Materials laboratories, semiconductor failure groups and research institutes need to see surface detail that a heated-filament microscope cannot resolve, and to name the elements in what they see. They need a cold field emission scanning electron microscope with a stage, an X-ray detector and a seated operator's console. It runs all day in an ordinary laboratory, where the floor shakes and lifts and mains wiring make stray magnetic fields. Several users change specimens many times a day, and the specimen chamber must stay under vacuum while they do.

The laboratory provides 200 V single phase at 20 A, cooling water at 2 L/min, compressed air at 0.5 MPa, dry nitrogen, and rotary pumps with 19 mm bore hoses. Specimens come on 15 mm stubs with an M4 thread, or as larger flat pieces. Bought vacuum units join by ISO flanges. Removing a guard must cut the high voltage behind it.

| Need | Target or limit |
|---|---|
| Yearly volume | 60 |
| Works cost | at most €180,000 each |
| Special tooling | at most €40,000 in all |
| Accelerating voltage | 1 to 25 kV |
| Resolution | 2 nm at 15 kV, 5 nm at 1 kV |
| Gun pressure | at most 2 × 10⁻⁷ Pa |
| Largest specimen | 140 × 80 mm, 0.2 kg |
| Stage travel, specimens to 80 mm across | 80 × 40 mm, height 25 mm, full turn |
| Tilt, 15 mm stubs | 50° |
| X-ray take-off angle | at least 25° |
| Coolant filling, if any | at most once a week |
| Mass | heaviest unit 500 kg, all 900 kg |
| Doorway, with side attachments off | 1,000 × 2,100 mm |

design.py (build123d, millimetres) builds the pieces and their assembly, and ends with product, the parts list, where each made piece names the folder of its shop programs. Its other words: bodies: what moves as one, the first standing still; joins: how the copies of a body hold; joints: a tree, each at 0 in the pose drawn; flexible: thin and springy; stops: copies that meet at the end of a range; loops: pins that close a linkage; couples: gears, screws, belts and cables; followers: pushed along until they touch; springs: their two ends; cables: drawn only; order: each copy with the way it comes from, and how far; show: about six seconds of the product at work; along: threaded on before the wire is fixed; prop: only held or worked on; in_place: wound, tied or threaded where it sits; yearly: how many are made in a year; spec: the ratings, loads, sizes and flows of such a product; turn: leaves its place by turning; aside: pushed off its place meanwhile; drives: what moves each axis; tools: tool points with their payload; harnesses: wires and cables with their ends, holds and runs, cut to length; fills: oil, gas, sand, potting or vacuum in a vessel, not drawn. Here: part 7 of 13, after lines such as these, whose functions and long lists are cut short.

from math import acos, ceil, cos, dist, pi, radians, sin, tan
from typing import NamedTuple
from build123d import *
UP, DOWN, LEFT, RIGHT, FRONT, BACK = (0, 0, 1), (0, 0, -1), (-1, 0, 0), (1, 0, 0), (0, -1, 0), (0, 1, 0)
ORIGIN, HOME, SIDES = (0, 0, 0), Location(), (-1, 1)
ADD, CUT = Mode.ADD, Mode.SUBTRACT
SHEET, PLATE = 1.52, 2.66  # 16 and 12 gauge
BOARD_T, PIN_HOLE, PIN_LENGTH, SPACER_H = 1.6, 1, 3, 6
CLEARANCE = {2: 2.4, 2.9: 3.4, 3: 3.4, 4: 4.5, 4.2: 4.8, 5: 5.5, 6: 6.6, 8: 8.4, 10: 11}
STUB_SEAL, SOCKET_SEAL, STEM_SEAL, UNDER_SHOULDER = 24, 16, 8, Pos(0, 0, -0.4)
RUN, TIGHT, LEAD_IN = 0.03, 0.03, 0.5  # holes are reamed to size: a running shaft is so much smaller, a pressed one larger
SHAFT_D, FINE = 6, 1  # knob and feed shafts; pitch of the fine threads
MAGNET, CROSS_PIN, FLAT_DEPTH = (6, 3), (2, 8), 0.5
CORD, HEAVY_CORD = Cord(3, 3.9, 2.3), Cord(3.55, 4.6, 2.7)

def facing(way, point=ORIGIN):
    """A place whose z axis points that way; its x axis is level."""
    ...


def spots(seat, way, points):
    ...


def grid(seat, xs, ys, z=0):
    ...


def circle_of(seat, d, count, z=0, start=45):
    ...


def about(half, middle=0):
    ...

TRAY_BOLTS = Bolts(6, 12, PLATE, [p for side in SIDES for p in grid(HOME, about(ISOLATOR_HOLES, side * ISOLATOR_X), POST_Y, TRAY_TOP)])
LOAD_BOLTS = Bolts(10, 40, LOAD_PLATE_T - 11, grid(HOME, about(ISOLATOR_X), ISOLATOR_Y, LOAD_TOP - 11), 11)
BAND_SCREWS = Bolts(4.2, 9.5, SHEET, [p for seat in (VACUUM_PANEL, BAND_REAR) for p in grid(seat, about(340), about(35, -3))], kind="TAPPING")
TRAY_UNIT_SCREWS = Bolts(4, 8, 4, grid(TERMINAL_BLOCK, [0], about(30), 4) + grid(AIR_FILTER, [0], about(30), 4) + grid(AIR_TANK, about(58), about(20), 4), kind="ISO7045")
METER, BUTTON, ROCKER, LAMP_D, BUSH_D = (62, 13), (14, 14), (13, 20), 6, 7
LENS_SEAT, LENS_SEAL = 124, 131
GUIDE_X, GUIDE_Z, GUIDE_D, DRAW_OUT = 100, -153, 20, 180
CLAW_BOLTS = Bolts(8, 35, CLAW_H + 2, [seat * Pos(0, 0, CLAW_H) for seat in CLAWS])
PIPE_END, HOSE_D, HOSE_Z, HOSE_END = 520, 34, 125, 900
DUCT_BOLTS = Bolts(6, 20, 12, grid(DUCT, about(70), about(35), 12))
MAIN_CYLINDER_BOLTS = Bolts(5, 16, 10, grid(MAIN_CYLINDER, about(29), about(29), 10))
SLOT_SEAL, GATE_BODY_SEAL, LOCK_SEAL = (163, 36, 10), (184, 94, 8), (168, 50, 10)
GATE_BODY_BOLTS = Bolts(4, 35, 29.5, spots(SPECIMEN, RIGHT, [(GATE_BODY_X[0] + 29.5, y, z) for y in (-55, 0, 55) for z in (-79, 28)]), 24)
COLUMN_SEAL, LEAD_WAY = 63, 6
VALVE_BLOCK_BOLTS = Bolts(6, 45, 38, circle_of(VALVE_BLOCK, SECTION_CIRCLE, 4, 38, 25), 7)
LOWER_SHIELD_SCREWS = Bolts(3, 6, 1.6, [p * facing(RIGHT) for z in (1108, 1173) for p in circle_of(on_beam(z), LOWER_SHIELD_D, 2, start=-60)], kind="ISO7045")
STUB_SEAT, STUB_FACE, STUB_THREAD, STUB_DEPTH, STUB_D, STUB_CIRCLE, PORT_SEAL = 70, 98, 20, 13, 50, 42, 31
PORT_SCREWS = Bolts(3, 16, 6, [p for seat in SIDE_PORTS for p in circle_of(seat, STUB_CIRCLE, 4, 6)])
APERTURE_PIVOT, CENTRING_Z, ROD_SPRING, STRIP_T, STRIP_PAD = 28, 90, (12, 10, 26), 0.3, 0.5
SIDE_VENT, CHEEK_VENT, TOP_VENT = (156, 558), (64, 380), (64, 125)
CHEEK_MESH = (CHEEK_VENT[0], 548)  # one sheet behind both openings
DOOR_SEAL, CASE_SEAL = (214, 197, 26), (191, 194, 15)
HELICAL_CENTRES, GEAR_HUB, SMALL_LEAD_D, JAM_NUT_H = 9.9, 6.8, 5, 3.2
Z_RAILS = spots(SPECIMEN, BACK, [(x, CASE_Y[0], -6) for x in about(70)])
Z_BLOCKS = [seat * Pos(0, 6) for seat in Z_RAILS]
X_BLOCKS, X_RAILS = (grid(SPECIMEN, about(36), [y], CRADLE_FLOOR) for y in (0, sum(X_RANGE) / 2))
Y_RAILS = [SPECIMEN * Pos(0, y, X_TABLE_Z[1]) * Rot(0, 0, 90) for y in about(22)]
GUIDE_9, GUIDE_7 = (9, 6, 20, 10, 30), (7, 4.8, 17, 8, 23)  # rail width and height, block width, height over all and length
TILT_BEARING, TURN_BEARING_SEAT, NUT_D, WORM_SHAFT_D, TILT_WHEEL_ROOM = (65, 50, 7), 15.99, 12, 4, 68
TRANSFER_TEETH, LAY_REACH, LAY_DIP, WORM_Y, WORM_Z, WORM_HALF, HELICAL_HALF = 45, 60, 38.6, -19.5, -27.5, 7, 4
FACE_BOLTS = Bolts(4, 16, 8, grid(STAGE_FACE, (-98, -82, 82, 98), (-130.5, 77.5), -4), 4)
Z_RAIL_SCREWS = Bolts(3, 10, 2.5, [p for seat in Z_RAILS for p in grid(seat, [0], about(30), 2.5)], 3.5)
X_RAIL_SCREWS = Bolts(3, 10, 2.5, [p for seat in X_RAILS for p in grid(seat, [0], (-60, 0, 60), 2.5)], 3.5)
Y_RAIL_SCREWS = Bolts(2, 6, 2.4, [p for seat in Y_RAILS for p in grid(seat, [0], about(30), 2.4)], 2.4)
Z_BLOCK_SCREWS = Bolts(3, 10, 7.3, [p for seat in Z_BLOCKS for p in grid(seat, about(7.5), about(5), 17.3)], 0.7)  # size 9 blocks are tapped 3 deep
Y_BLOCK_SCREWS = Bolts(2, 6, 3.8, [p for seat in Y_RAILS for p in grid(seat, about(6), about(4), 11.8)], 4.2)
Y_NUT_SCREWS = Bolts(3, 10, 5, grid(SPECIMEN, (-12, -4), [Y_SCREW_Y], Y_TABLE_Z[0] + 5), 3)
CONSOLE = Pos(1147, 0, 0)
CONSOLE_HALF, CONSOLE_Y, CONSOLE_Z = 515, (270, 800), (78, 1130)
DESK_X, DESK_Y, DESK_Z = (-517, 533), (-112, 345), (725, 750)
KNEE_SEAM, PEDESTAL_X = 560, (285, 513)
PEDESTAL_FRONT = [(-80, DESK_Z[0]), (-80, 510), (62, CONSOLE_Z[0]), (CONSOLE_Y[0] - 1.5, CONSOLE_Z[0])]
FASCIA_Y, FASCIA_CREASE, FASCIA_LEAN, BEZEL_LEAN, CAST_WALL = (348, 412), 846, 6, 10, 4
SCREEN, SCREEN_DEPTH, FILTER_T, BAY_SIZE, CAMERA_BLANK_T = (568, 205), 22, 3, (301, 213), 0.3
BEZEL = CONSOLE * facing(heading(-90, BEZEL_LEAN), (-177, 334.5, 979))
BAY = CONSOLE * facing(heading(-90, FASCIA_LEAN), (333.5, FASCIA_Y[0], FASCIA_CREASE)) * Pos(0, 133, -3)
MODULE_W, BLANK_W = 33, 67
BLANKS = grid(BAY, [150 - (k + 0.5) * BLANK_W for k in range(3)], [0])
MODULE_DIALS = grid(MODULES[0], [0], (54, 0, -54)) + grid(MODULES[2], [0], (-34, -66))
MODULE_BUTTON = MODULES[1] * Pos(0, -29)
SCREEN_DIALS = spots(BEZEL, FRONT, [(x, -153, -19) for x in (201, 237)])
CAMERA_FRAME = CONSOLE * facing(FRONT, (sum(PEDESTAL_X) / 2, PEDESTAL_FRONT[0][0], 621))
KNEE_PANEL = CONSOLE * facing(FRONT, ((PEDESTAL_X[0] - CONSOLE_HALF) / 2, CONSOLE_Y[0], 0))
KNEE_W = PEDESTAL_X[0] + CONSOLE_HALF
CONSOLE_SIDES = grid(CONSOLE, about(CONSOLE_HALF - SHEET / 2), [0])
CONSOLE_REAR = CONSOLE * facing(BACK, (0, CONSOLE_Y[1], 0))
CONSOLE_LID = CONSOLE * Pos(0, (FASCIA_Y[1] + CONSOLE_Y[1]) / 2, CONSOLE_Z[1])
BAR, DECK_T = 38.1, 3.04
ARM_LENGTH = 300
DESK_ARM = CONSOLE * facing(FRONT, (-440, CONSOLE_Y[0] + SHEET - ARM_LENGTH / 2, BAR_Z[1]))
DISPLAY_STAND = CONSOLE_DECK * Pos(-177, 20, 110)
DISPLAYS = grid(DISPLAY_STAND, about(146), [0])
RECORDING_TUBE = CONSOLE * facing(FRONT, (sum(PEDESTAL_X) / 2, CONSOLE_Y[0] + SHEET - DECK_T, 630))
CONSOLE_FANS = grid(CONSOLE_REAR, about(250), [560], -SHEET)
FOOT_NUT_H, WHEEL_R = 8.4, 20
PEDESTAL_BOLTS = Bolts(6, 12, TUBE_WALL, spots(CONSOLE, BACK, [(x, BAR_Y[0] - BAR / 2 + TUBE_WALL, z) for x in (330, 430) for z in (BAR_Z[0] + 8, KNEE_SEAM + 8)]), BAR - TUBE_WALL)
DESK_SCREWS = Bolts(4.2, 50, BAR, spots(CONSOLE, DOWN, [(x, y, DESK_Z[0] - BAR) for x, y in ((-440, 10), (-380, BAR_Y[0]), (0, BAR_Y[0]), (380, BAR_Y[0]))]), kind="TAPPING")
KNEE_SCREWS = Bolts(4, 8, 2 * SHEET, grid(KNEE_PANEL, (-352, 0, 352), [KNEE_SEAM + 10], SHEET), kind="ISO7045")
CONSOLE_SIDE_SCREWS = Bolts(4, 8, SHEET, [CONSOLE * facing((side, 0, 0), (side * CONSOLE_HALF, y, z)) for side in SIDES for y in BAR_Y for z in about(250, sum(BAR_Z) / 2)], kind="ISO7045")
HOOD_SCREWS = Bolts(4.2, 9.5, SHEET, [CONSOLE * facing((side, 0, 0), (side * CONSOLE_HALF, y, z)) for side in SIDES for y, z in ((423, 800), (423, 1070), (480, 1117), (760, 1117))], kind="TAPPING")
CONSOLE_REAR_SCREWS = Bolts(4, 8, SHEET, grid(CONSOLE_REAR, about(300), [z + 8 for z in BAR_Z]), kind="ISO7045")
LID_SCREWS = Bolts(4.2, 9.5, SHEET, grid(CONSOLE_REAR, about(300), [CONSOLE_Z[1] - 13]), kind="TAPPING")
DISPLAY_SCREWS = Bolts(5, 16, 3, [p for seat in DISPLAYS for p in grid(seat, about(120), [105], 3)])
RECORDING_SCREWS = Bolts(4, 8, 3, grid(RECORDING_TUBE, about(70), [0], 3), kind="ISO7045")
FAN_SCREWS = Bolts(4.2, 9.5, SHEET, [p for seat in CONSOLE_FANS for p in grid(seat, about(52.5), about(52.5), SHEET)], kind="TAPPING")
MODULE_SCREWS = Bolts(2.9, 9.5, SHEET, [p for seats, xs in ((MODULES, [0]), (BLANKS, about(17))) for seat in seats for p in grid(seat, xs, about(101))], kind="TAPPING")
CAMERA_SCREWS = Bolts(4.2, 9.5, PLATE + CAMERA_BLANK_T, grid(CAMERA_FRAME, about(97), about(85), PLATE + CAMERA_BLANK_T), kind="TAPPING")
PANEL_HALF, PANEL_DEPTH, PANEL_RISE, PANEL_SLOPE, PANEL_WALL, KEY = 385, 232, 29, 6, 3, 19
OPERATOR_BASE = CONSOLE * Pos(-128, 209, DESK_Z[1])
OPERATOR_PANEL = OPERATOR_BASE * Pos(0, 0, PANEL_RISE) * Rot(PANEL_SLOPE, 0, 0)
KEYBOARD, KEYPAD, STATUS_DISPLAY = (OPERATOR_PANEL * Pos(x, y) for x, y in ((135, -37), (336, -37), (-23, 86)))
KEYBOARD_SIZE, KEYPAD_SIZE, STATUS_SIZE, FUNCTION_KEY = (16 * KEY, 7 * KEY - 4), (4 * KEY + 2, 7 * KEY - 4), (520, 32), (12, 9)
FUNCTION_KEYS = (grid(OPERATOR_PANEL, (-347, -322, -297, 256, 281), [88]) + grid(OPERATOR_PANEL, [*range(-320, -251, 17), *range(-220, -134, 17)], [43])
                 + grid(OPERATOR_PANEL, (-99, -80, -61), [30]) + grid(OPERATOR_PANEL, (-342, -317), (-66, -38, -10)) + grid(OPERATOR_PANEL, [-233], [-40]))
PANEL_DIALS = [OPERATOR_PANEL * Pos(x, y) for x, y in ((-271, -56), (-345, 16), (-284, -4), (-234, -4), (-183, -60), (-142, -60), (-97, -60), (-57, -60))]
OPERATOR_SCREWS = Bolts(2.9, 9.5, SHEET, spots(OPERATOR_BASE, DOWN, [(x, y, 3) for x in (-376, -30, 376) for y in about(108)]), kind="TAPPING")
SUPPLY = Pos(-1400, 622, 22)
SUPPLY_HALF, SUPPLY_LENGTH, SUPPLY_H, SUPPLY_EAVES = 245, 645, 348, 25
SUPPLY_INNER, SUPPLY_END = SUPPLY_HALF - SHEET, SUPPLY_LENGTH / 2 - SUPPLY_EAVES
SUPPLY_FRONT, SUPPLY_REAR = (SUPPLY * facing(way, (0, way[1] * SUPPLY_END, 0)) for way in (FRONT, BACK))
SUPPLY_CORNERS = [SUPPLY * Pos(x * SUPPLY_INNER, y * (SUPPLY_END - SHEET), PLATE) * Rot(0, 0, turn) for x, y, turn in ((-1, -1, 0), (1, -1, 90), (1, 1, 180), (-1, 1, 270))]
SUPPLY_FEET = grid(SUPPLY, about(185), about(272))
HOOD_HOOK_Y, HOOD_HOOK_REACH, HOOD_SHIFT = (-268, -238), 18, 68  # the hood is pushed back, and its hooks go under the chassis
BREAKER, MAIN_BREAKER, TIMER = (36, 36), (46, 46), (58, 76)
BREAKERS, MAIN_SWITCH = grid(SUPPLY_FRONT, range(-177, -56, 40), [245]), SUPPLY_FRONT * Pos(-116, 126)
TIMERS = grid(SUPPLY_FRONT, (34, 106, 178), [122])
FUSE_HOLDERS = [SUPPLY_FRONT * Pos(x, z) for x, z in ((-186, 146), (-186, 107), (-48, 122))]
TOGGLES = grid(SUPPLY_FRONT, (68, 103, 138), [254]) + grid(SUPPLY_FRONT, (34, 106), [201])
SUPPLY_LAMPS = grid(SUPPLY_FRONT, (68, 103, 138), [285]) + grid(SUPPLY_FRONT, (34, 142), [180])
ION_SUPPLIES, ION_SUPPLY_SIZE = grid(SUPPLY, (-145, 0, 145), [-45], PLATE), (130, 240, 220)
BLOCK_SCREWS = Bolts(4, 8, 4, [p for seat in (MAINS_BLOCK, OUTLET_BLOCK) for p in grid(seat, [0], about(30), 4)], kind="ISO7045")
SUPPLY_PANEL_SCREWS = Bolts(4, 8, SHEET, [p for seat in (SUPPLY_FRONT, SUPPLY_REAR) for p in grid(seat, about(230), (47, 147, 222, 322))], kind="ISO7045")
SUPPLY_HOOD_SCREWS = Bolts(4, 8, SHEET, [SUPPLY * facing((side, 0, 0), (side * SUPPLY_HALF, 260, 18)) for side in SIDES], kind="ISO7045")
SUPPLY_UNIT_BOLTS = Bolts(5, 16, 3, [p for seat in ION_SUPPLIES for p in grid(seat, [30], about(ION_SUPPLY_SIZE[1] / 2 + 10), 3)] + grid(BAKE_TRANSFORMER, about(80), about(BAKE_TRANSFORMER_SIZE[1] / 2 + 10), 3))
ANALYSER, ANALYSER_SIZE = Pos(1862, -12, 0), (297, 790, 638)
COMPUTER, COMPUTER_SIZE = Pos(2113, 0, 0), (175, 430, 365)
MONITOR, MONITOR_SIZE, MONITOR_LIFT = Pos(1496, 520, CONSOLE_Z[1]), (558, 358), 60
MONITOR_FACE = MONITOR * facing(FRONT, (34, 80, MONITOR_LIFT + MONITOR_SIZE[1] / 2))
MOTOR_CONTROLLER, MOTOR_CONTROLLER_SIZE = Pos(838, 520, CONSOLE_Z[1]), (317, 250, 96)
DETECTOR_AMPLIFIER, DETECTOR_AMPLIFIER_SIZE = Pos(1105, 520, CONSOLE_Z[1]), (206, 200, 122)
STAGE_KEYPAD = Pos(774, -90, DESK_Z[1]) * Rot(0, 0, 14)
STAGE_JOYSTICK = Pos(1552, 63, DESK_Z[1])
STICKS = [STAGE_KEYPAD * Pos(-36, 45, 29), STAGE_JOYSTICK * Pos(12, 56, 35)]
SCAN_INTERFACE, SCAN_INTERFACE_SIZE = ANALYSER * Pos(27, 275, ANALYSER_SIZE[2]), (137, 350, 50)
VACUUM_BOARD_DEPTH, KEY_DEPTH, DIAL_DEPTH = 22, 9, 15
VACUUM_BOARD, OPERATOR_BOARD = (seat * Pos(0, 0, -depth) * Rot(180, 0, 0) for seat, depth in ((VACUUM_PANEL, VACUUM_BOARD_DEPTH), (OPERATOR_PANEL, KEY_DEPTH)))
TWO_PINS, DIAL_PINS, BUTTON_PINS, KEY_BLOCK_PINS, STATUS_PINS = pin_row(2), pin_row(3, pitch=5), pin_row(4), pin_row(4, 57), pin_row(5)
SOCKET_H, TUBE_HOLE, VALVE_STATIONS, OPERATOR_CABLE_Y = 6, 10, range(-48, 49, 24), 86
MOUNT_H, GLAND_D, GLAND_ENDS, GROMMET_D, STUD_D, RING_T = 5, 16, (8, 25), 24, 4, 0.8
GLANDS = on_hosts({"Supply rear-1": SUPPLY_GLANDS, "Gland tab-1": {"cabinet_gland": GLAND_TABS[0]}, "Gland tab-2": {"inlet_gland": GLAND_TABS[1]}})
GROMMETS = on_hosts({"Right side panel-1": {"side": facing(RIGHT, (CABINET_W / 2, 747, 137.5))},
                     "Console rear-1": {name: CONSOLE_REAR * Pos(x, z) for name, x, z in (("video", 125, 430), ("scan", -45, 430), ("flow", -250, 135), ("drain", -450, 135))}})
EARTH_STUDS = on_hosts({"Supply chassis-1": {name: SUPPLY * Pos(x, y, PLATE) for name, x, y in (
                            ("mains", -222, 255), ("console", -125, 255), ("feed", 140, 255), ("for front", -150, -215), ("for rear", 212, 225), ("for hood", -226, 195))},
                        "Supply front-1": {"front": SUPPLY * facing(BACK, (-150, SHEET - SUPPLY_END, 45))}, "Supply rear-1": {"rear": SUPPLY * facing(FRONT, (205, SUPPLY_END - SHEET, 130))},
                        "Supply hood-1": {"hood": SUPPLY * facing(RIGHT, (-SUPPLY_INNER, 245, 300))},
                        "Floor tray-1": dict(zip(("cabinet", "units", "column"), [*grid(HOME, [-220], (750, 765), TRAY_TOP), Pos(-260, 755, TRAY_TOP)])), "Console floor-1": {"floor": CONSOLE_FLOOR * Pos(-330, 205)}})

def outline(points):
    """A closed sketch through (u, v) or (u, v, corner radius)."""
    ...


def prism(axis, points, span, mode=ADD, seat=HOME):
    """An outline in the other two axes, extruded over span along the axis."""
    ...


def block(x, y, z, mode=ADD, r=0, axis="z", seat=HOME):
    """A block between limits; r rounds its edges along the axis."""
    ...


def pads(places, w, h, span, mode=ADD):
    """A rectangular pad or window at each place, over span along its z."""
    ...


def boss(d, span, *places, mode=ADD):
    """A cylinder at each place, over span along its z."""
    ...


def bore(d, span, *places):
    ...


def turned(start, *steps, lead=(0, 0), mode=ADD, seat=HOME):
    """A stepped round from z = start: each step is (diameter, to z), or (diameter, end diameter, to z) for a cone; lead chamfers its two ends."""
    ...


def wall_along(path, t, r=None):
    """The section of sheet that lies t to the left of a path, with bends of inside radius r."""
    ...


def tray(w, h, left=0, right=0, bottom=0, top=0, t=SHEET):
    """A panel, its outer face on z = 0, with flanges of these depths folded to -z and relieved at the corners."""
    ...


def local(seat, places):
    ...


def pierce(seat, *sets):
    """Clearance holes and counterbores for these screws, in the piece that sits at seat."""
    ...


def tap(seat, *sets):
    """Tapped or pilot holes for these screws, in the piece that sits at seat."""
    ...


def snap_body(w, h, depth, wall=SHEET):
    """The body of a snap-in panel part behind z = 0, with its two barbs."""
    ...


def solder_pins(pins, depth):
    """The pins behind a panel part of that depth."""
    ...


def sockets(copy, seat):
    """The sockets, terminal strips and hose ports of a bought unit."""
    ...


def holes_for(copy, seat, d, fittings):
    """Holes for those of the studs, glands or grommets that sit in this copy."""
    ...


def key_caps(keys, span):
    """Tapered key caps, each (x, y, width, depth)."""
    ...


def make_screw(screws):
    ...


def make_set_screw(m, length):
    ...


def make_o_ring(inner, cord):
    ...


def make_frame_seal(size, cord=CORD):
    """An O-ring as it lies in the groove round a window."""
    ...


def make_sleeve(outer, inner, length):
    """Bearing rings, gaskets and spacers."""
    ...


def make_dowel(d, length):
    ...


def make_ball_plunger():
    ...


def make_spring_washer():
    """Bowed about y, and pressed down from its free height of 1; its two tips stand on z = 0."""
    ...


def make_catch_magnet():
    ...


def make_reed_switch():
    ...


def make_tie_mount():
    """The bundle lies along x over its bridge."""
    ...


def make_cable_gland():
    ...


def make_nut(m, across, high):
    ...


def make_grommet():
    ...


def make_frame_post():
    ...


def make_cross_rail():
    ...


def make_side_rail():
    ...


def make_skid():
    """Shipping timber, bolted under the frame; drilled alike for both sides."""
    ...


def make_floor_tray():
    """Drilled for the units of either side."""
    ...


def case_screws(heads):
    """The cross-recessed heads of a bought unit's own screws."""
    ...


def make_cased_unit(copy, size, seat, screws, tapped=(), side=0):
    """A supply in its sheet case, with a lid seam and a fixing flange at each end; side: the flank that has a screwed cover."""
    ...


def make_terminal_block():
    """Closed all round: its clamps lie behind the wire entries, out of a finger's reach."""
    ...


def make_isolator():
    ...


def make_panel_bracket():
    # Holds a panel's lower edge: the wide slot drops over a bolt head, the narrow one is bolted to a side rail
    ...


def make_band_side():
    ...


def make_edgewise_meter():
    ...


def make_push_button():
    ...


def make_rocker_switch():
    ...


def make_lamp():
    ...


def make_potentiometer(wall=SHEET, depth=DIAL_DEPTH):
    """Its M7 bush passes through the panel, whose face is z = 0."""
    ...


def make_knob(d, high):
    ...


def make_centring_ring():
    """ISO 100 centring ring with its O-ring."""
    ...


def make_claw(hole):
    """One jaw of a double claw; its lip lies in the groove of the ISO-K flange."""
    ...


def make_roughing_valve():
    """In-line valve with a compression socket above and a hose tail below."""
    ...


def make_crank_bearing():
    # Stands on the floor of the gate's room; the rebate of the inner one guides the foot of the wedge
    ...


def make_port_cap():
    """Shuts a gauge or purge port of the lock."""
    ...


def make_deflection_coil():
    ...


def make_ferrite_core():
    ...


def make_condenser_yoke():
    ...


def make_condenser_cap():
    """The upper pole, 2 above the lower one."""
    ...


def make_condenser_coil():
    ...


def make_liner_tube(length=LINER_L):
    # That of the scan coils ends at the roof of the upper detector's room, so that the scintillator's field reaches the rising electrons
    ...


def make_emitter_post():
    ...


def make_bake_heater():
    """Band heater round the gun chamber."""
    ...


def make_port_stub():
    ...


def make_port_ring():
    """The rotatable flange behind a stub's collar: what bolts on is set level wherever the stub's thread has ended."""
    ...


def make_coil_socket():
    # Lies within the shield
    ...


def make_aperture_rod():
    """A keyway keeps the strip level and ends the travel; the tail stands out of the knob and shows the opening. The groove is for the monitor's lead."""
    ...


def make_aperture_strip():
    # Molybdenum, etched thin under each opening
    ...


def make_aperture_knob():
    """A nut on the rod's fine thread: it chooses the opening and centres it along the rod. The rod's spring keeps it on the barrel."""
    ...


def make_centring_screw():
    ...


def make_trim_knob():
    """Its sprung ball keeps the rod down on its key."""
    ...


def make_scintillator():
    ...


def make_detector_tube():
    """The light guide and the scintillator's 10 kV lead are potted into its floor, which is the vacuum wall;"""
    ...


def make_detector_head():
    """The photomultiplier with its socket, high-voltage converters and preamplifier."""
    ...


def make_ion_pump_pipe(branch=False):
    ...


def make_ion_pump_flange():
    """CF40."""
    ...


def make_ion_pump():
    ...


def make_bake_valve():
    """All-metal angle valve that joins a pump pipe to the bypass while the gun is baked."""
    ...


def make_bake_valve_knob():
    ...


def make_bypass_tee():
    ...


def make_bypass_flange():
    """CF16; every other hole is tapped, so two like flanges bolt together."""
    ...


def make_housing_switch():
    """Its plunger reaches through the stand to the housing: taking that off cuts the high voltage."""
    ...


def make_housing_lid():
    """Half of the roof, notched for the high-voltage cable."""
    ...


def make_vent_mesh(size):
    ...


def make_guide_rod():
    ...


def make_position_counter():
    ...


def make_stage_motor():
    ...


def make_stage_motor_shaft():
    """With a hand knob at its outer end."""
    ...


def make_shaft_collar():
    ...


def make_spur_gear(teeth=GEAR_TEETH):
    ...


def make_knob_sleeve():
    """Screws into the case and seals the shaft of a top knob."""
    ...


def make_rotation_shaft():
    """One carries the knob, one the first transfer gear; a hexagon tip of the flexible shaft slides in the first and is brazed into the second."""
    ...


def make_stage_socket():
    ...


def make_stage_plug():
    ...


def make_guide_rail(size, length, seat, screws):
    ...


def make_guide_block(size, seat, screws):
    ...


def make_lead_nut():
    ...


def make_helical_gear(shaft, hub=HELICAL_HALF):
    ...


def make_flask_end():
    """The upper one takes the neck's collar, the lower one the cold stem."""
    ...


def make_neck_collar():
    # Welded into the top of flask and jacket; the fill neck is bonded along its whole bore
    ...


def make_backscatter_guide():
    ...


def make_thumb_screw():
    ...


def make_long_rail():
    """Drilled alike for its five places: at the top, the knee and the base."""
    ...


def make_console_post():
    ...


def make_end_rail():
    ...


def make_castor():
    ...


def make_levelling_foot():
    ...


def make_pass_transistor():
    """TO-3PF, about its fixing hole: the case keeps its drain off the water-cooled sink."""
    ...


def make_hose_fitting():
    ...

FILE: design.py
def make_viewing_tube():
    with BuildPart() as part:
        face = local(DISPLAY_STAND, [BEZEL])[0] * Pos(0, 0, -SCREEN_DEPTH - 12)
        block(about(138), about(108), (-60, 0), r=25, seat=face)
        fillet(part.faces().sort_by(Axis.Z.located(face))[-1].edges(), 12)
        turned(-285, (30, -200), (75, -165), (75, 210, -60), seat=face)
        block(about(140), (-150, 115), (0, 3))
        pads(grid(HOME, about(137), [-135]), 6, 30, (3, 170))
        pierce(DISPLAYS[0], DISPLAY_SCREWS)
        sockets("Viewing tube-1", DISPLAYS[0])
    return part.part


def make_recording_tube():
    with BuildPart() as part:
        block(about(78), about(30), (0, 3))
        turned(3, (50, 120), (50, 110, 200))
        block(about(64), about(56), (200, 240), r=14)
        pierce(RECORDING_TUBE, RECORDING_SCREWS)
    return part.part


def make_fan():
    with BuildPart() as part:
        block(about(60), about(60), (-38, 0), r=6)
        bore(114, (-38, 0))
        boss(50, (-38, 0))
        pads([Rot(0, 0, turn) for turn in (0, 60, 120)], 116, 8, (-5, 0))
        tap(CONSOLE_FANS[0], FAN_SCREWS)
    return part.part


def make_pedestal_front():
    with BuildPart() as part:
        prism("x", wall_along(PEDESTAL_FRONT, SHEET), (PEDESTAL_X[0] + SHEET, PEDESTAL_X[1] - SHEET))
        pads(local(CONSOLE, [CAMERA_FRAME]), 160, 180, (-SHEET, 0), CUT)
        tap(CONSOLE, CAMERA_SCREWS)
    return part.part


def make_pedestal_side():
    with BuildPart() as part:
        prism("x", PEDESTAL_FRONT + [(PEDESTAL_FRONT[-1][0], DESK_Z[0])], about(SHEET / 2))
    return part.part


def make_pedestal_back():
    with BuildPart() as part:
        block(PEDESTAL_X, (CONSOLE_Y[0] + SHEET - DECK_T, CONSOLE_Y[0] + SHEET), (CONSOLE_Z[0], DESK_Z[0]))
        bore(30, (-DECK_T, 0), *local(CONSOLE, [RECORDING_TUBE * Pos(0, -150)]))
        tap(CONSOLE, PEDESTAL_BOLTS, RECORDING_SCREWS)
    return part.part


def make_camera_frame():
    with BuildPart() as part:
        block(about(106.5), about(102), (0, PLATE), r=3)
        block(about(80), about(91), (0, PLATE), CUT, r=3)
        pierce(CAMERA_FRAME * Pos(0, 0, CAMERA_BLANK_T), CAMERA_SCREWS)
    return part.part


def make_camera_blank():
    """Keeps light and dust from the recording tube while no camera is fitted."""
    with BuildPart() as part:
        block(about(104), about(100), (0, CAMERA_BLANK_T))
        pierce(CAMERA_FRAME, CAMERA_SCREWS)
    return part.part


def make_desk():
    """Laminated board with a rounded nose."""
    with BuildPart() as part:
        prism("x", [(DESK_Y[0], DESK_Z[0], 10), (DESK_Y[1], DESK_Z[0]), (DESK_Y[1], DESK_Z[1]), (DESK_Y[0], DESK_Z[1], 12)], DESK_X)
        tap(CONSOLE, DESK_SCREWS)
    return part.part


def make_knee_panel():
    with BuildPart() as part:
        block(about(KNEE_W / 2), (CONSOLE_Z[0], KNEE_SEAM + 18), (-SHEET, 0))
        pads(grid(HOME, range(273, 384, 10), [296]), 5, 49, (-SHEET, 0), CUT)
        pierce(KNEE_PANEL, KNEE_SCREWS)
    return part.part


def make_knee_strip():
    with BuildPart() as part:
        block(about(KNEE_W / 2), (KNEE_SEAM, DESK_Z[0]), (0, SHEET))
        pads(local(KNEE_PANEL, [DESK_ARM]), BAR + 2, BAR + 2, about(ARM_LENGTH), CUT)
        pierce(KNEE_PANEL, KNEE_SCREWS)
    return part.part


def make_console_side():
    with BuildPart() as part:
        front, back, bottom, top = CONSOLE_Y[0] + SHEET, CONSOLE_Y[1] - SHEET, *CONSOLE_Z
        prism("x", [(front, bottom), (back, bottom), (back, top), (FASCIA_Y[1] + 0.5, top), (FASCIA_Y[1] + 0.5, DESK_Z[1]), (DESK_Y[1] + 1, DESK_Z[1]), (DESK_Y[1] + 1, DESK_Z[0]), (front, DESK_Z[0])], about(SHEET / 2))
        pierce(CONSOLE_SIDES[0], CONSOLE_SIDE_SCREWS, HOOD_SCREWS)
    return part.part


def make_console_lid():
    with BuildPart() as part:
        tray(2 * (CONSOLE_HALF - SHEET), CONSOLE_Y[1] - FASCIA_Y[1] - 2 * SHEET, 22, 22, top=22)
        tap(CONSOLE_LID, HOOD_SCREWS, LID_SCREWS)
    return part.part


def make_console_rear():
    with BuildPart() as part:
        block(about(CONSOLE_HALF), CONSOLE_Z, (-SHEET, 0))
        pads([p for seat in local(CONSOLE_REAR, CONSOLE_FANS) for p in grid(seat, range(-40, 41, 10), [0])] + grid(HOME, range(-400, 401, 20), [1020]), 5, 80, about(SHEET), CUT)
        block((400, 475), (260, 400), (-SHEET, 0), CUT, r=15)
        holes_for("Console rear-1", CONSOLE_REAR, GROMMET_D, GROMMETS)
        pierce(CONSOLE_REAR, CONSOLE_REAR_SCREWS, LID_SCREWS, FAN_SCREWS)
    return part.part


def make_fascia():
    def section(half, below, above, r, z):
        return bezel * Pos(0, 0, z) * outline([(-half, -below, r), (half, -below, r), (half, above, r), (-half, above, r)])

    with BuildPart() as part:
        front, back, bottom, top = *FASCIA_Y, DESK_Z[1], CONSOLE_Z[1]
        brow = front + (top - FASCIA_CREASE) * tan(radians(FASCIA_LEAN))
        bezel, bay = local(CONSOLE, [BEZEL, BAY])
        w, h = SCREEN[0] / 2, SCREEN[1] / 2
        prism("x", [(front, bottom), (front, FASCIA_CREASE), (brow, top, 6), (back, top), (back, bottom)], about(CONSOLE_HALF))
        block(about(332), (-153, 152), (-46, 0), r=12, seat=bezel)
        fillet(part.faces().filter_by(Plane(bezel)).sort_by(Axis.Z.located(bezel))[-1].edges(), 6)
        prism("x", [(front + CAST_WALL, bottom), (front + CAST_WALL, FASCIA_CREASE), (brow + CAST_WALL, top - CAST_WALL), (back, top - CAST_WALL), (back, bottom)], about(CONSOLE_HALF - 6), CUT)
        loft([section(332 - CAST_WALL, 153 - CAST_WALL, 139, 8, -6), section(332 - CAST_WALL, 153 - CAST_WALL, 149, 8, -60)], mode=CUT)
        loft([section(w + 12, h + 17, h + 16, 14, -5), section(w + 12, h + 13, h + 16, 14, -SCREEN_DEPTH)])
        loft([section(w + 6, h + 11.5, h + 11.5, 6, 0), section(w, h, h, 12, -SCREEN_DEPTH)], mode=CUT)
        pads([bay], BAY_SIZE[0] + 10, BAY_SIZE[1] + 10, (-12, 0))
        pads([bay], *BAY_SIZE, (-SHEET, 5), CUT)
        pads([bay], BAY_SIZE[0] - 4, BAY_SIZE[1] - 22, (-13, 0), CUT)
        for side in SIDES:
            block((side * (CONSOLE_HALF - 10), side * (CONSOLE_HALF - SHEET)), (back - 10, back + 22), (bottom + 20, top - 30))
        block((284, 329), (front, front + CAST_WALL), (bottom, bottom + 19), CUT)
        bore(BUSH_D + 0.3, (-CAST_WALL, 0), *local(CONSOLE, SCREEN_DIALS))
        tap(CONSOLE, HOOD_SCREWS, MODULE_SCREWS)
    return part.part


def make_screen_filter():
    with BuildPart() as part:
        block(about(SCREEN[0] / 2 + 10), about(SCREEN[1] / 2 + 12), (-FILTER_T, 0), r=12)
    return part.part


def make_module_panel(w, seat):
    with BuildPart() as part:
        block(about(w / 2 - 0.4), about(BAY_SIZE[1] / 2 - 0.5), (-SHEET, 0))
        bore(BUSH_D + 0.3, (-SHEET, 0), *local(seat, MODULE_DIALS))
        pads(local(seat, [MODULE_BUTTON]), *BUTTON, (-SHEET, 0), CUT)
        pierce(seat, MODULE_SCREWS)
    return part.part


def make_operator_case():
    with BuildPart() as part:
        top = local(OPERATOR_BASE, [OPERATOR_PANEL])[0]
        block(about(PANEL_HALF), about(PANEL_DEPTH / 2), (0, 2 * PANEL_RISE), r=6)
        split(bisect_by=Plane(top), keep=Keep.BOTTOM)
        fillet(part.faces().sort_by(Axis.Z)[-1].edges(), 3)
        reach = PANEL_DEPTH / 2 - PANEL_WALL
        under = [(y, PANEL_RISE - PANEL_WALL / cos(radians(PANEL_SLOPE)) + y * tan(radians(PANEL_SLOPE))) for y in (reach, -reach)]
        prism("x", [(-reach, 0), (reach, 0), *under], about(PANEL_HALF - PANEL_WALL), CUT)
        for place in local(OPERATOR_BASE, OPERATOR_SCREWS.places):
            x, y, z = place.position
            block(about(6.5, x), about(5.5, y), (z + SHEET, PANEL_RISE - 2 + y * tan(radians(PANEL_SLOPE))))
        for size, places in ((KEYBOARD_SIZE, [KEYBOARD]), (KEYPAD_SIZE, [KEYPAD]), (STATUS_SIZE, [STATUS_DISPLAY]), (FUNCTION_KEY, FUNCTION_KEYS)):
            pads(local(OPERATOR_BASE, places), *size, (-PANEL_WALL - 0.1, 0.1), CUT)
        bore(BUSH_D + 0.3, (-PANEL_WALL - 0.1, 0.1), *local(OPERATOR_BASE, PANEL_DIALS))
        block((PANEL_HALF - PANEL_WALL, PANEL_HALF), about(5, OPERATOR_CABLE_Y), (-5, 32), CUT, r=4, axis="x")  # for the cable
        tap(OPERATOR_BASE, OPERATOR_SCREWS)
    return part.part


def make_operator_base():
    with BuildPart() as part:
        block(about(PANEL_HALF - PANEL_WALL - 1), about(PANEL_DEPTH / 2 - PANEL_WALL - 0.6), (3, 3 + SHEET))
        pierce(OPERATOR_BASE, OPERATOR_SCREWS)
    return part.part


def make_operator_board():
    """Soldered to the pins of the keys, encoders and display."""
    with BuildPart() as part:
        prism("z", [(x, y, 2) for x, y in ((-360, -100), (360, -100), (360, -8), (-35, -8), (-35, 76), (-360, 76))], (0, BOARD_T))
        for pins, places in ((TWO_PINS, FUNCTION_KEYS), (DIAL_PINS, PANEL_DIALS), (KEY_BLOCK_PINS, [KEYBOARD, KEYPAD]), (STATUS_PINS, [STATUS_DISPLAY])):
            bore(PIN_HOLE, about(2 * KEY_DEPTH), *local(OPERATOR_BOARD, [place * pin for place in places for pin in pins]))
    return part.part


def key_row(row, start, widths):
    """Keys side by side; row, start and widths are counted in key pitches."""
    return [((start + sum(widths[:k]) + w / 2) * KEY, row * KEY, w * KEY - 1, KEY - 1) for k, w in enumerate(widths)]


def key_stems(rows):
    return [Pos((start + 0.5) * KEY, row * KEY) for row, start, _ in rows]


def make_key_bed(size, rows, light=()):
    """A snap-in key block with its grey keys, and stems for the light ones."""
    with BuildPart() as part:
        if light:
            boss(6, (0, 6), *key_stems(light))
        snap_body(*size, KEY_DEPTH, PANEL_WALL)
        solder_pins(KEY_BLOCK_PINS, KEY_DEPTH)
        block(about(size[0] / 2 + 1), about(size[1] / 2 + 1), (0, 0.5))
        key_caps([key for row in rows for key in key_row(*row)], (0.5, 9))
    return part.part


def make_key_field(rows):
    """The light keys of a key block."""
    with BuildPart() as part:
        for row, start, widths in rows:
            block((start * KEY, (start + sum(widths)) * KEY), about(KEY / 2, row * KEY), (0.5, 1))
        key_caps([key for row in rows for key in key_row(*row)], (1, 9))
        bore(6, (0, 6), *key_stems(rows))
    return part.part


def make_status_display():
    with BuildPart() as part:
        snap_body(*STATUS_SIZE, KEY_DEPTH, PANEL_WALL)
        solder_pins(STATUS_PINS, KEY_DEPTH)
        block(about(STATUS_SIZE[0] / 2 + 1), about(STATUS_SIZE[1] / 2 + 1), (0, 1))
    return part.part


def make_function_key():
    with BuildPart() as part:
        snap_body(*FUNCTION_KEY, KEY_DEPTH, PANEL_WALL)
        solder_pins(TWO_PINS, KEY_DEPTH)
        key_caps([(0, 0, FUNCTION_KEY[0] + 2, FUNCTION_KEY[1] + 2)], (0, 4))
    return part.part


# ---------------------------------------------------------------- Ion pump and bake supply

def make_supply_chassis():
    with BuildPart() as part:
        prism("y", wall_along([(-SUPPLY_INNER, 30), (-SUPPLY_INNER, 0), (SUPPLY_INNER, 0), (SUPPLY_INNER, 30)], PLATE), about(SUPPLY_END - 28))
        block(about(SUPPLY_INNER - 6), about(SUPPLY_END - SHEET), (0, PLATE))
        bore(6, (0, PLATE), *local(SUPPLY, SUPPLY_FEET))
        tap(SUPPLY, SUPPLY_HOOD_SCREWS, SUPPLY_UNIT_BOLTS, BLOCK_SCREWS)
        holes_for("Supply chassis-1", SUPPLY, STUD_D, EARTH_STUDS)
    return part.part

def make_supply_corner():
    with BuildPart() as part:
        prism("z", wall_along([(0, 22), (0, 0), (22, 0)], PLATE), (0, SUPPLY_H - 10))
        for seat in SUPPLY_CORNERS[:2]:
            tap(seat, SUPPLY_PANEL_SCREWS)
    return part.part


def make_supply_hood():
    with BuildPart() as part:
        prism("y", wall_along([(SUPPLY_HALF, 0), (SUPPLY_HALF, SUPPLY_H), (-SUPPLY_HALF, SUPPLY_H), (-SUPPLY_HALF, 0)], SHEET), about(SUPPLY_LENGTH / 2))
        for side in SIDES:
            hook = [(SUPPLY_HALF - HOOD_HOOK_REACH, -SHEET - 0.3), (SUPPLY_HALF, -SHEET - 0.3), (SUPPLY_HALF, 3)]
            block((side * SUPPLY_INNER, side * SUPPLY_HALF), (HOOD_HOOK_Y[0] - 2, HOOD_HOOK_Y[1] + 2), (0, 3), CUT)
            prism("y", wall_along([(side * x, z) for x, z in hook][::side], SHEET), HOOD_HOOK_Y)
        holes_for("Supply hood-1", SUPPLY, STUD_D, EARTH_STUDS)
        pads(spots(HOME, RIGHT, [(0, group + 10 * k, 273) for group in (-229, -63, 103) for k in range(12)]), 4, 50, about(SUPPLY_HALF), CUT)
        pierce(SUPPLY, SUPPLY_HOOD_SCREWS)
    return part.part


def make_supply_front():
    with BuildPart() as part:
        block(about(SUPPLY_INNER - 1), (0, SUPPLY_H - SHEET), (-SHEET, 0), r=2)
        for size, places in ((BREAKER, BREAKERS), (MAIN_BREAKER, [MAIN_SWITCH]), (TIMER, TIMERS), (BUTTON, FUSE_HOLDERS)):
            pads(local(SUPPLY_FRONT, places), *size, (-SHEET, 0), CUT)
        bore(BUSH_D + 0.3, (-SHEET, 0), *local(SUPPLY_FRONT, TOGGLES))
        bore(LAMP_D, (-SHEET, 0), *local(SUPPLY_FRONT, SUPPLY_LAMPS))
        holes_for("Supply front-1", SUPPLY_FRONT, STUD_D, EARTH_STUDS)
        pierce(SUPPLY_FRONT, SUPPLY_PANEL_SCREWS)
    return part.part


def make_supply_rear():
    with BuildPart() as part:
        block(about(SUPPLY_INNER - 1), (0, SUPPLY_H - 3), (-SHEET, 0))
        holes_for("Supply rear-1", SUPPLY_REAR, GLAND_D + 0.3, GLANDS)
        holes_for("Supply rear-1", SUPPLY_REAR, STUD_D, EARTH_STUDS)
        pierce(SUPPLY_REAR, SUPPLY_PANEL_SCREWS)
    return part.part


def make_rubber_foot():
    with BuildPart() as part:
        turned(-SUPPLY.position.Z, (28, 34, 0), (6, 8))
    return part.part


def make_breaker(size):
    with BuildPart() as part:
        snap_body(*size, 48)
        block(about(size[0] / 2 + 1.5), about(size[1] / 2 + 2), (0, 3), r=1)
        pads([HOME], 0.8, size[1] + 4, (2.4, 3), CUT)
        prism("x", [(-7, 3), (7, 3), (10, 13), (5, 14)], about(12))
        pads([HOME], 10, 24, (3, 9), CUT)
        if size == MAIN_BREAKER:
            boss(5, (3, 5), Pos(-4, -19), Pos(14, -14))  # test button and trip flag
    return part.part


def make_timer():
    with BuildPart() as part:
        snap_body(*TIMER, 70)
        block(about(TIMER[0] / 2 + 3), about(TIMER[1] / 2 + 3), (0, 10), r=2)
        block(about(27), about(29), (10, 10.6), r=2)
        pads(circle_of(HOME, 36, 16, start=-45)[:13], 5, 0.8, (10.3, 11), CUT)
        turned(10, (27, 13), (23, 21, 28))
        bore(2.4, (14, 28), *circle_of(HOME, 23, 14))
        case_screws(grid(HOME, [0], about(35), 10))
    return part.part


def make_fuse_holder():
    with BuildPart() as part:
        snap_body(*BUTTON, 30)
        turned(0, (21, 3), (16, 14, 16))
        bore(2, (6, 16), *circle_of(HOME, 16, 10))
    return part.part


def make_toggle_switch():
    with BuildPart() as part:
        block(about(7), about(7), (-SHEET - 14, -SHEET))
        boss(BUSH_D, (-SHEET, 7))
        turned(0, (2.5, 4, 16), seat=Pos(0, 0, 5) * Rot(-5, 0, 0))
    return part.part


# ---------------------------------------------------------------- Computers and accessories

def make_analyser_tower():
    with BuildPart() as part:
        w, d, h = ANALYSER_SIZE
        prism("x", [(0, 0), (d, 0), (d, h), (0, h)], about(w / 2))
        fillet(part.edges().group_by(Axis.Z)[-1] + part.edges().filter_by(Axis.Z), 5)
        mouth, throat = (facing(FRONT, (-2, y, 563)) * outline([(-a, -below), (a, -below), (a, above), (-a, above)]) for a, below, above, y in ((134, 76, 62, 0), (110, 56, 56, 12)))
        loft([mouth, throat], mode=CUT)
        pads(spots(HOME, FRONT, [(0, 0, z) for z in range(20, 111, 18)]), w, 6, (-6, 0), CUT)
        block(about(w / 2), (0, 2), about(1, 478), CUT)
        block((77, 131), (-1, 0), (138, 158))
        sockets("Analyser tower-1", ANALYSER)
    return part.part


def make_analyser_window():
    with BuildPart() as part:
        block(about(109, -2), (9, 12), about(55, 563), r=3, axis="y")
        boss(7, (0, 2), *spots(HOME, FRONT, [(-94, 9, z) for z in (530, 544, 558, 585)]))
    return part.part


def make_computer_tower():
    with BuildPart() as part:
        w, d, h = COMPUTER_SIZE
        block(about(w / 2), (0, d), (0, h), r=5, axis="y")
        for z, high in ((326, 42), (276, 42), (176, 27)):
            block(about(74), (0, 2.5), about(high / 2, z), CUT)
        block(about(w / 2), (0, 1.5), about(1, 248), CUT)
        prism("x", [(0, 14), (22, 42), (0, 42)], about(66), CUT)
        pads(spots(HOME, FRONT, [(-12, 0, z) for z in range(60, 141, 10)]), 120, 4, (-2, 0), CUT)
        boss(16, (0, 2), facing(FRONT, (56, 0, 205)))
        sockets("Computer tower-1", COMPUTER)
    return part.part


def make_monitor():
    with BuildPart() as part:
        face = local(MONITOR, [MONITOR_FACE])[0]
        block(about(110), (0, 185), (0, 12), r=12)
        block(about(36), (118, 146), (12, 300), r=8)
        block(about(MONITOR_SIZE[0] / 2), about(MONITOR_SIZE[1] / 2), (-22, 0), r=8, seat=face)
        block(about(190), about(125), (-44, -22), r=30, seat=face)
        pads([face], MONITOR_SIZE[0] - 38, MONITOR_SIZE[1] - 38, (-3, 0), CUT)
        sockets("Monitor-1", MONITOR)
    return part.part


def make_monitor_screen():
    with BuildPart() as part:
        pads([HOME], MONITOR_SIZE[0] - 41, MONITOR_SIZE[1] - 41, (-3, -2))
    return part.part


def make_motor_controller():
    with BuildPart() as part:
        w, d, h = MOTOR_CONTROLLER_SIZE
        block(about(w / 2), (0, d), (5, h), r=5, axis="y")
        block(about(w / 2 - 5), (0, 3), (10, h - 5), CUT)
        boss(18, (0, 5), *grid(HOME, about(w / 2 - 25), (25, d - 25)))
        case_screws(facing((side, 0, 0), (side * w / 2, y, z)) for side in SIDES for y in (15, d - 15) for z in (25, h - 20))
        sockets("Motor controller-1", MOTOR_CONTROLLER)
    return part.part


def make_detector_amplifier():
    with BuildPart() as part:
        w, d, h = DETECTOR_AMPLIFIER_SIZE
        block(about(w / 2), (0, d), (0, h), r=3, axis="x")
        pads(spots(HOME, FRONT, [(x, 0, 95) for x in range(-93, 94, 6)]), 3, 25, (-6, 0), CUT)
        block((-56, -28), (-3, 0), (41, 57))
        boss(14, (0, 6), facing(FRONT, (-74, 0, 51)))
        block(about(w / 2 + 4), (d - 3, d), (0, h + 3), r=2, axis="y")
        case_screws(facing((side, 0, 0), (side * w / 2, y, 12)) for side in SIDES for y in (15, d - 20))
        sockets("Detector amplifier-1", DETECTOR_AMPLIFIER)
    return part.part


def make_manual_cover():
    with BuildPart() as part:
        prism("x", wall_along([(235, 52), (0, 52), (0, 0), (235, 0)], 2.5), about(145))
        block(about(140), (2, 225), (2, 50), r=3, axis="x")
        block(about(143), (-0.6, 0), (20, 48))  # the spine's pocket
    return part.part


def make_stage_keypad():
    with BuildPart() as part:
        prism("x", [(0, 0, 3), (142, 0, 3), (142, 36, 4), (0, 30, 6)], about(63))
        block(about(59), (10, 136), (29, 40), CUT, r=3)
        block(about(57), (100, 134), (29, 35))
        key_caps([(x, y, 14, 14) for x in range(-3, 52, 18) for y in range(24, 85, 20)] + [(x, 78, 12, 12) for x in (-50, -24)], (29, 34))
        boss(5, (0, 15), *local(STAGE_KEYPAD, STICKS[:1]))
    return part.part


def make_joystick_handle():
    with BuildPart() as part:
        turned(0, (34, 12, 6), (8, 29), (11, 15, 43), (15, 10, 45))
        bore(4.95, (0, 15))
    return part.part


def make_stage_joystick():
    with BuildPart() as part:
        prism("x", [(0, 0, 3), (181, 0, 3), (181, 87, 6), (160, 87, 6), (105, 42, 10), (0, 33, 6)], about(98))
        block(about(62), (28, 88), (35, 45), CUT, r=3)
        prism("x", [(116.4, 50.5), (149.4, 77.5), (148.4, 78.8), (115.4, 51.8)], about(65))
        key_caps([(x, y, 16, 14) for x in (-50, -30, 48) for y in (46, 70)], (35, 39))
        boss(5, (0, 15), *local(STAGE_JOYSTICK, STICKS[1:]))
    return part.part


def make_scan_interface():
    with BuildPart() as part:
        w, d, h = SCAN_INTERFACE_SIZE
        block(about(w / 2), (0, d), (0, h), r=3, axis="y")
        boss(10, (0, 12), *spots(HOME, FRONT, [(x, 0, 20) for x in (-54, -38)]))
        block((-25, 55), (-5, 0), (9, 33), r=2, axis="y")
        sockets("Scan interface-1", SCAN_INTERFACE)
    return part.part


def make_computer_keyboard():
    with BuildPart() as part:
        block(about(230), about(82), (0, 18), r=8)
        rows = [(3.2, -11.5, [1] * 15), *[(1.5 - k, -11.5, [1 + k / 4] + [1] * 12 + [2 - k / 4]) for k in range(4)], (-2.5, -11.5, [1.5, 1.25, 1.25, 6, 1.25, 1.25, 1.25, 1.25])]
        rows += [(row, 4, [1] * 3) for row in (3.2, 1.5, 0.5, -2.5)] + [(1.5 - k, 7.5, [1] * 4) for k in range(5)]
        key_caps([key for row in rows for key in key_row(*row)], (18, 27))
    return part.part


def make_mouse():
    with BuildPart() as part:
        block(about(32), about(52), (0, 30), r=30)
        fillet(part.faces().sort_by(Axis.Z)[-1].edges(), 26)
    return part.part


def make_spare_tubing():
    """A coil of air tube that lies on the table."""
    with BuildPart() as part:
        Torus(44, 4)
    return part.part


if __name__ == "__main__":
    cross_rail = make_cross_rail()
    frame_post = make_frame_post()
    side_rail = make_side_rail()
    skid = make_skid()
    cap_screw_m6x12 = make_screw(TRAY_BOLTS)
    pan_screw_m4x8 = make_screw(TRAY_UNIT_SCREWS)
    board_spacer = make_sleeve(6, 3.4, SPACER_H)
    isolator = make_isolator()
    cap_screw_m10x40 = make_screw(LOAD_BOLTS)
    guide_bush = make_sleeve(GUIDE_D + 4 + TIGHT, GUIDE_D + RUN, 25)
    duct_seal = make_o_ring(92.5, HEAVY_CORD.d)
    cap_screw_m6x20 = make_screw(DUCT_BOLTS)
    cap_screw_m5x16 = make_screw(MAIN_CYLINDER_BOLTS)
    lens_seal = make_o_ring(LENS_SEAL - CORD.d, CORD.d)
    centring_ring = make_centring_ring()
    plain_claw = make_claw(CLEARANCE[8])
    tapped_claw = make_claw(8)
    cap_screw_m8x35 = make_screw(CLAW_BOLTS)
    deflection_coil = make_deflection_coil()
    ferrite_core = make_ferrite_core()
    liner_tube = make_liner_tube()
    floor_tray = make_floor_tray()
    panel_bracket = make_panel_bracket()
    long_rail = make_long_rail()
    pan_screw_m3x6 = make_screw(LOWER_SHIELD_SCREWS)
    column_seal = make_o_ring(COLUMN_SEAL - CORD.d, CORD.d)
    ion_pump_flange = make_ion_pump_flange()
    cap_screw_m6x45 = make_screw(VALVE_BLOCK_BOLTS)
    condenser_yoke = make_condenser_yoke()
    condenser_coil = make_condenser_coil()
    condenser_cap = make_condenser_cap()
    branched_pump_pipe = make_ion_pump_pipe(True)
    bake_heater = make_bake_heater()
    cap_screw_m4x16 = make_screw(FACE_BOLTS)
    emitter_post = make_emitter_post()
    small_set_screw = make_set_screw(3, 4)
    slot_seal = make_frame_seal(SLOT_SEAL, HEAVY_CORD)
    stem_seal = make_o_ring(STEM_SEAL, 1.5)
    cap_screw_m4x35 = make_screw(GATE_BODY_BOLTS)
    shaft_seal = make_o_ring(6, 1.5)
    port_cap = make_port_cap()
    roughing_valve = make_roughing_valve()
    hose_clip = make_sleeve(HOSE_D + 1.4, HOSE_D - 0.2, 10)
    shaft_collar = make_shaft_collar()
    z_rail = make_guide_rail(GUIDE_9, 80, Z_RAILS[0], Z_RAIL_SCREWS)
    guide_block = make_guide_block(GUIDE_9, Z_BLOCKS[0], Z_BLOCK_SCREWS)
    lead_nut = make_lead_nut()
    tilt_bearing_outer = make_sleeve(TILT_BEARING[0], 57.1, TILT_BEARING[2])
    tilt_bearing_inner = make_sleeve(57, *TILT_BEARING[1:])
    cap_screw_m3x16 = make_screw(PORT_SCREWS)
    cross_pin = make_dowel(CROSS_PIN[0] + 0.08, CROSS_PIN[1])
    ball_plunger = make_ball_plunger()
    catch_magnet = make_catch_magnet()
    reed_switch = make_reed_switch()
    coil_socket = make_coil_socket()
    socket_seal = make_o_ring(SOCKET_SEAL, 1.5)
    x_rail = make_guide_rail(GUIDE_9, 135, X_RAILS[0], X_RAIL_SCREWS)
    y_rail = make_guide_rail(GUIDE_7, 70, Y_RAILS[0], Y_RAIL_SCREWS)
    y_block = make_guide_block(GUIDE_7, Y_RAILS[0], Y_BLOCK_SCREWS)
    cap_screw_m2x6 = make_screw(Y_RAIL_SCREWS)
    cap_screw_m3x10 = make_screw(Y_NUT_SCREWS)
    case_seal = make_frame_seal(CASE_SEAL)
    stub_seal = make_o_ring(STUB_SEAL, 1.5)
    knob_sleeve = make_knob_sleeve()
    knob_set_screw = make_set_screw(4, 10)
    spur_gear = make_spur_gear()
    transfer_gear = make_spur_gear(TRANSFER_TEETH)
    rotation_shaft = make_rotation_shaft()
    thumb_screw = make_thumb_screw()
    stage_motor = make_stage_motor()
    stage_motor_shaft = make_stage_motor_shaft()
    position_counter = make_position_counter()
    stage_socket = make_stage_socket()
    stage_plug = make_stage_plug()
    guide_rod = make_guide_rod()
    port_stub = make_port_stub()
    port_ring = make_port_ring()
    port_seal = make_o_ring(PORT_SEAL - CORD.d, CORD.d)
    aperture_spring = make_sleeve(*ROD_SPRING)
    crank_bearing = make_crank_bearing()
    neck_collar = make_neck_collar()
    flask_end = make_flask_end()
    spring_washer = make_spring_washer()
    centring_screw = make_centring_screw()
    aperture_rod = make_aperture_rod()
    aperture_strip = make_aperture_strip()
    aperture_knob = make_aperture_knob()
    scintillator = make_scintillator()
    trim_knob = make_trim_knob()
    detector_tube = make_detector_tube()
    detector_head = make_detector_head()
    bake_valve = make_bake_valve()
    bake_valve_knob = make_bake_valve_knob()
    ion_pump_gasket = make_sleeve(48.15, 37, 1.3)
    ion_pump = make_ion_pump()
    housing_lid = make_housing_lid()
    side_mesh = make_vent_mesh(SIDE_VENT)
    cheek_mesh = make_vent_mesh(CHEEK_MESH)
    backscatter_guide = make_backscatter_guide()
    band_side = make_band_side()
    vacuum_meter = make_edgewise_meter()
    vacuum_rocker = make_rocker_switch()
    green_button = make_push_button()
    green_lamp = make_lamp()
    red_lamp = make_lamp()
    gauge_selector = make_potentiometer(depth=VACUUM_BOARD_DEPTH)
    panel_nut = make_nut(BUSH_D, 10, 2)
    selector_knob = make_knob(15, 15)
    tapping_screw_4_2x9_5 = make_screw(BAND_SCREWS)
    console_post = make_console_post()
    end_rail = make_end_rail()
    foot_nut = make_nut(10, 16, FOOT_NUT_H)
    terminal_block = make_terminal_block()
    housing_switch = make_housing_switch()
    pass_transistor = make_pass_transistor()
    hose_fitting = make_hose_fitting()
    tie_mount = make_tie_mount()
    cable_gland = make_cable_gland()
    gland_nut = make_nut(GLAND_D, 22, 5)
    grommet = make_grommet()
    earth_stud = make_dowel(STUD_D, 12)
    hex_nut_m4 = make_nut(STUD_D, 7, JAM_NUT_H)
    castor = make_castor()
    levelling_foot = make_levelling_foot()
    pedestal_side = make_pedestal_side()
    tapping_screw_4_2x50 = make_screw(DESK_SCREWS)
    viewing_tube = make_viewing_tube()
    console_side = make_console_side()
    screen_knob = make_knob(24, 15)
    blank_module = make_module_panel(BLANK_W, BLANKS[0])
    tapping_screw_2_9x9_5 = make_screw(MODULE_SCREWS)
    potentiometer = make_potentiometer(CAST_WALL)
    panel_knob = make_knob(17, 18)
    fan = make_fan()
    joystick_handle = make_joystick_handle()
    function_key = make_function_key()
    panel_encoder = make_potentiometer(PANEL_WALL, KEY_DEPTH)
    supply_corner = make_supply_corner()
    rubber_foot = make_rubber_foot()
    ion_pump_supply = make_cased_unit("Ion pump supply-1", ION_SUPPLY_SIZE, ION_SUPPLIES[0], SUPPLY_UNIT_BOLTS)
    breaker = make_breaker(BREAKER)
    timer = make_timer()
    fuse_holder = make_fuse_holder()
    toggle_switch = make_toggle_switch()
    helical_driver = make_helical_gear(SHAFT_D)
    helical_follower = make_helical_gear(WORM_SHAFT_D, GEAR_HUB)
    bypass_tee = make_bypass_tee()
    bypass_flange = make_bypass_flange()
    bypass_gasket = make_sleeve(21.25, 16, 1.3)
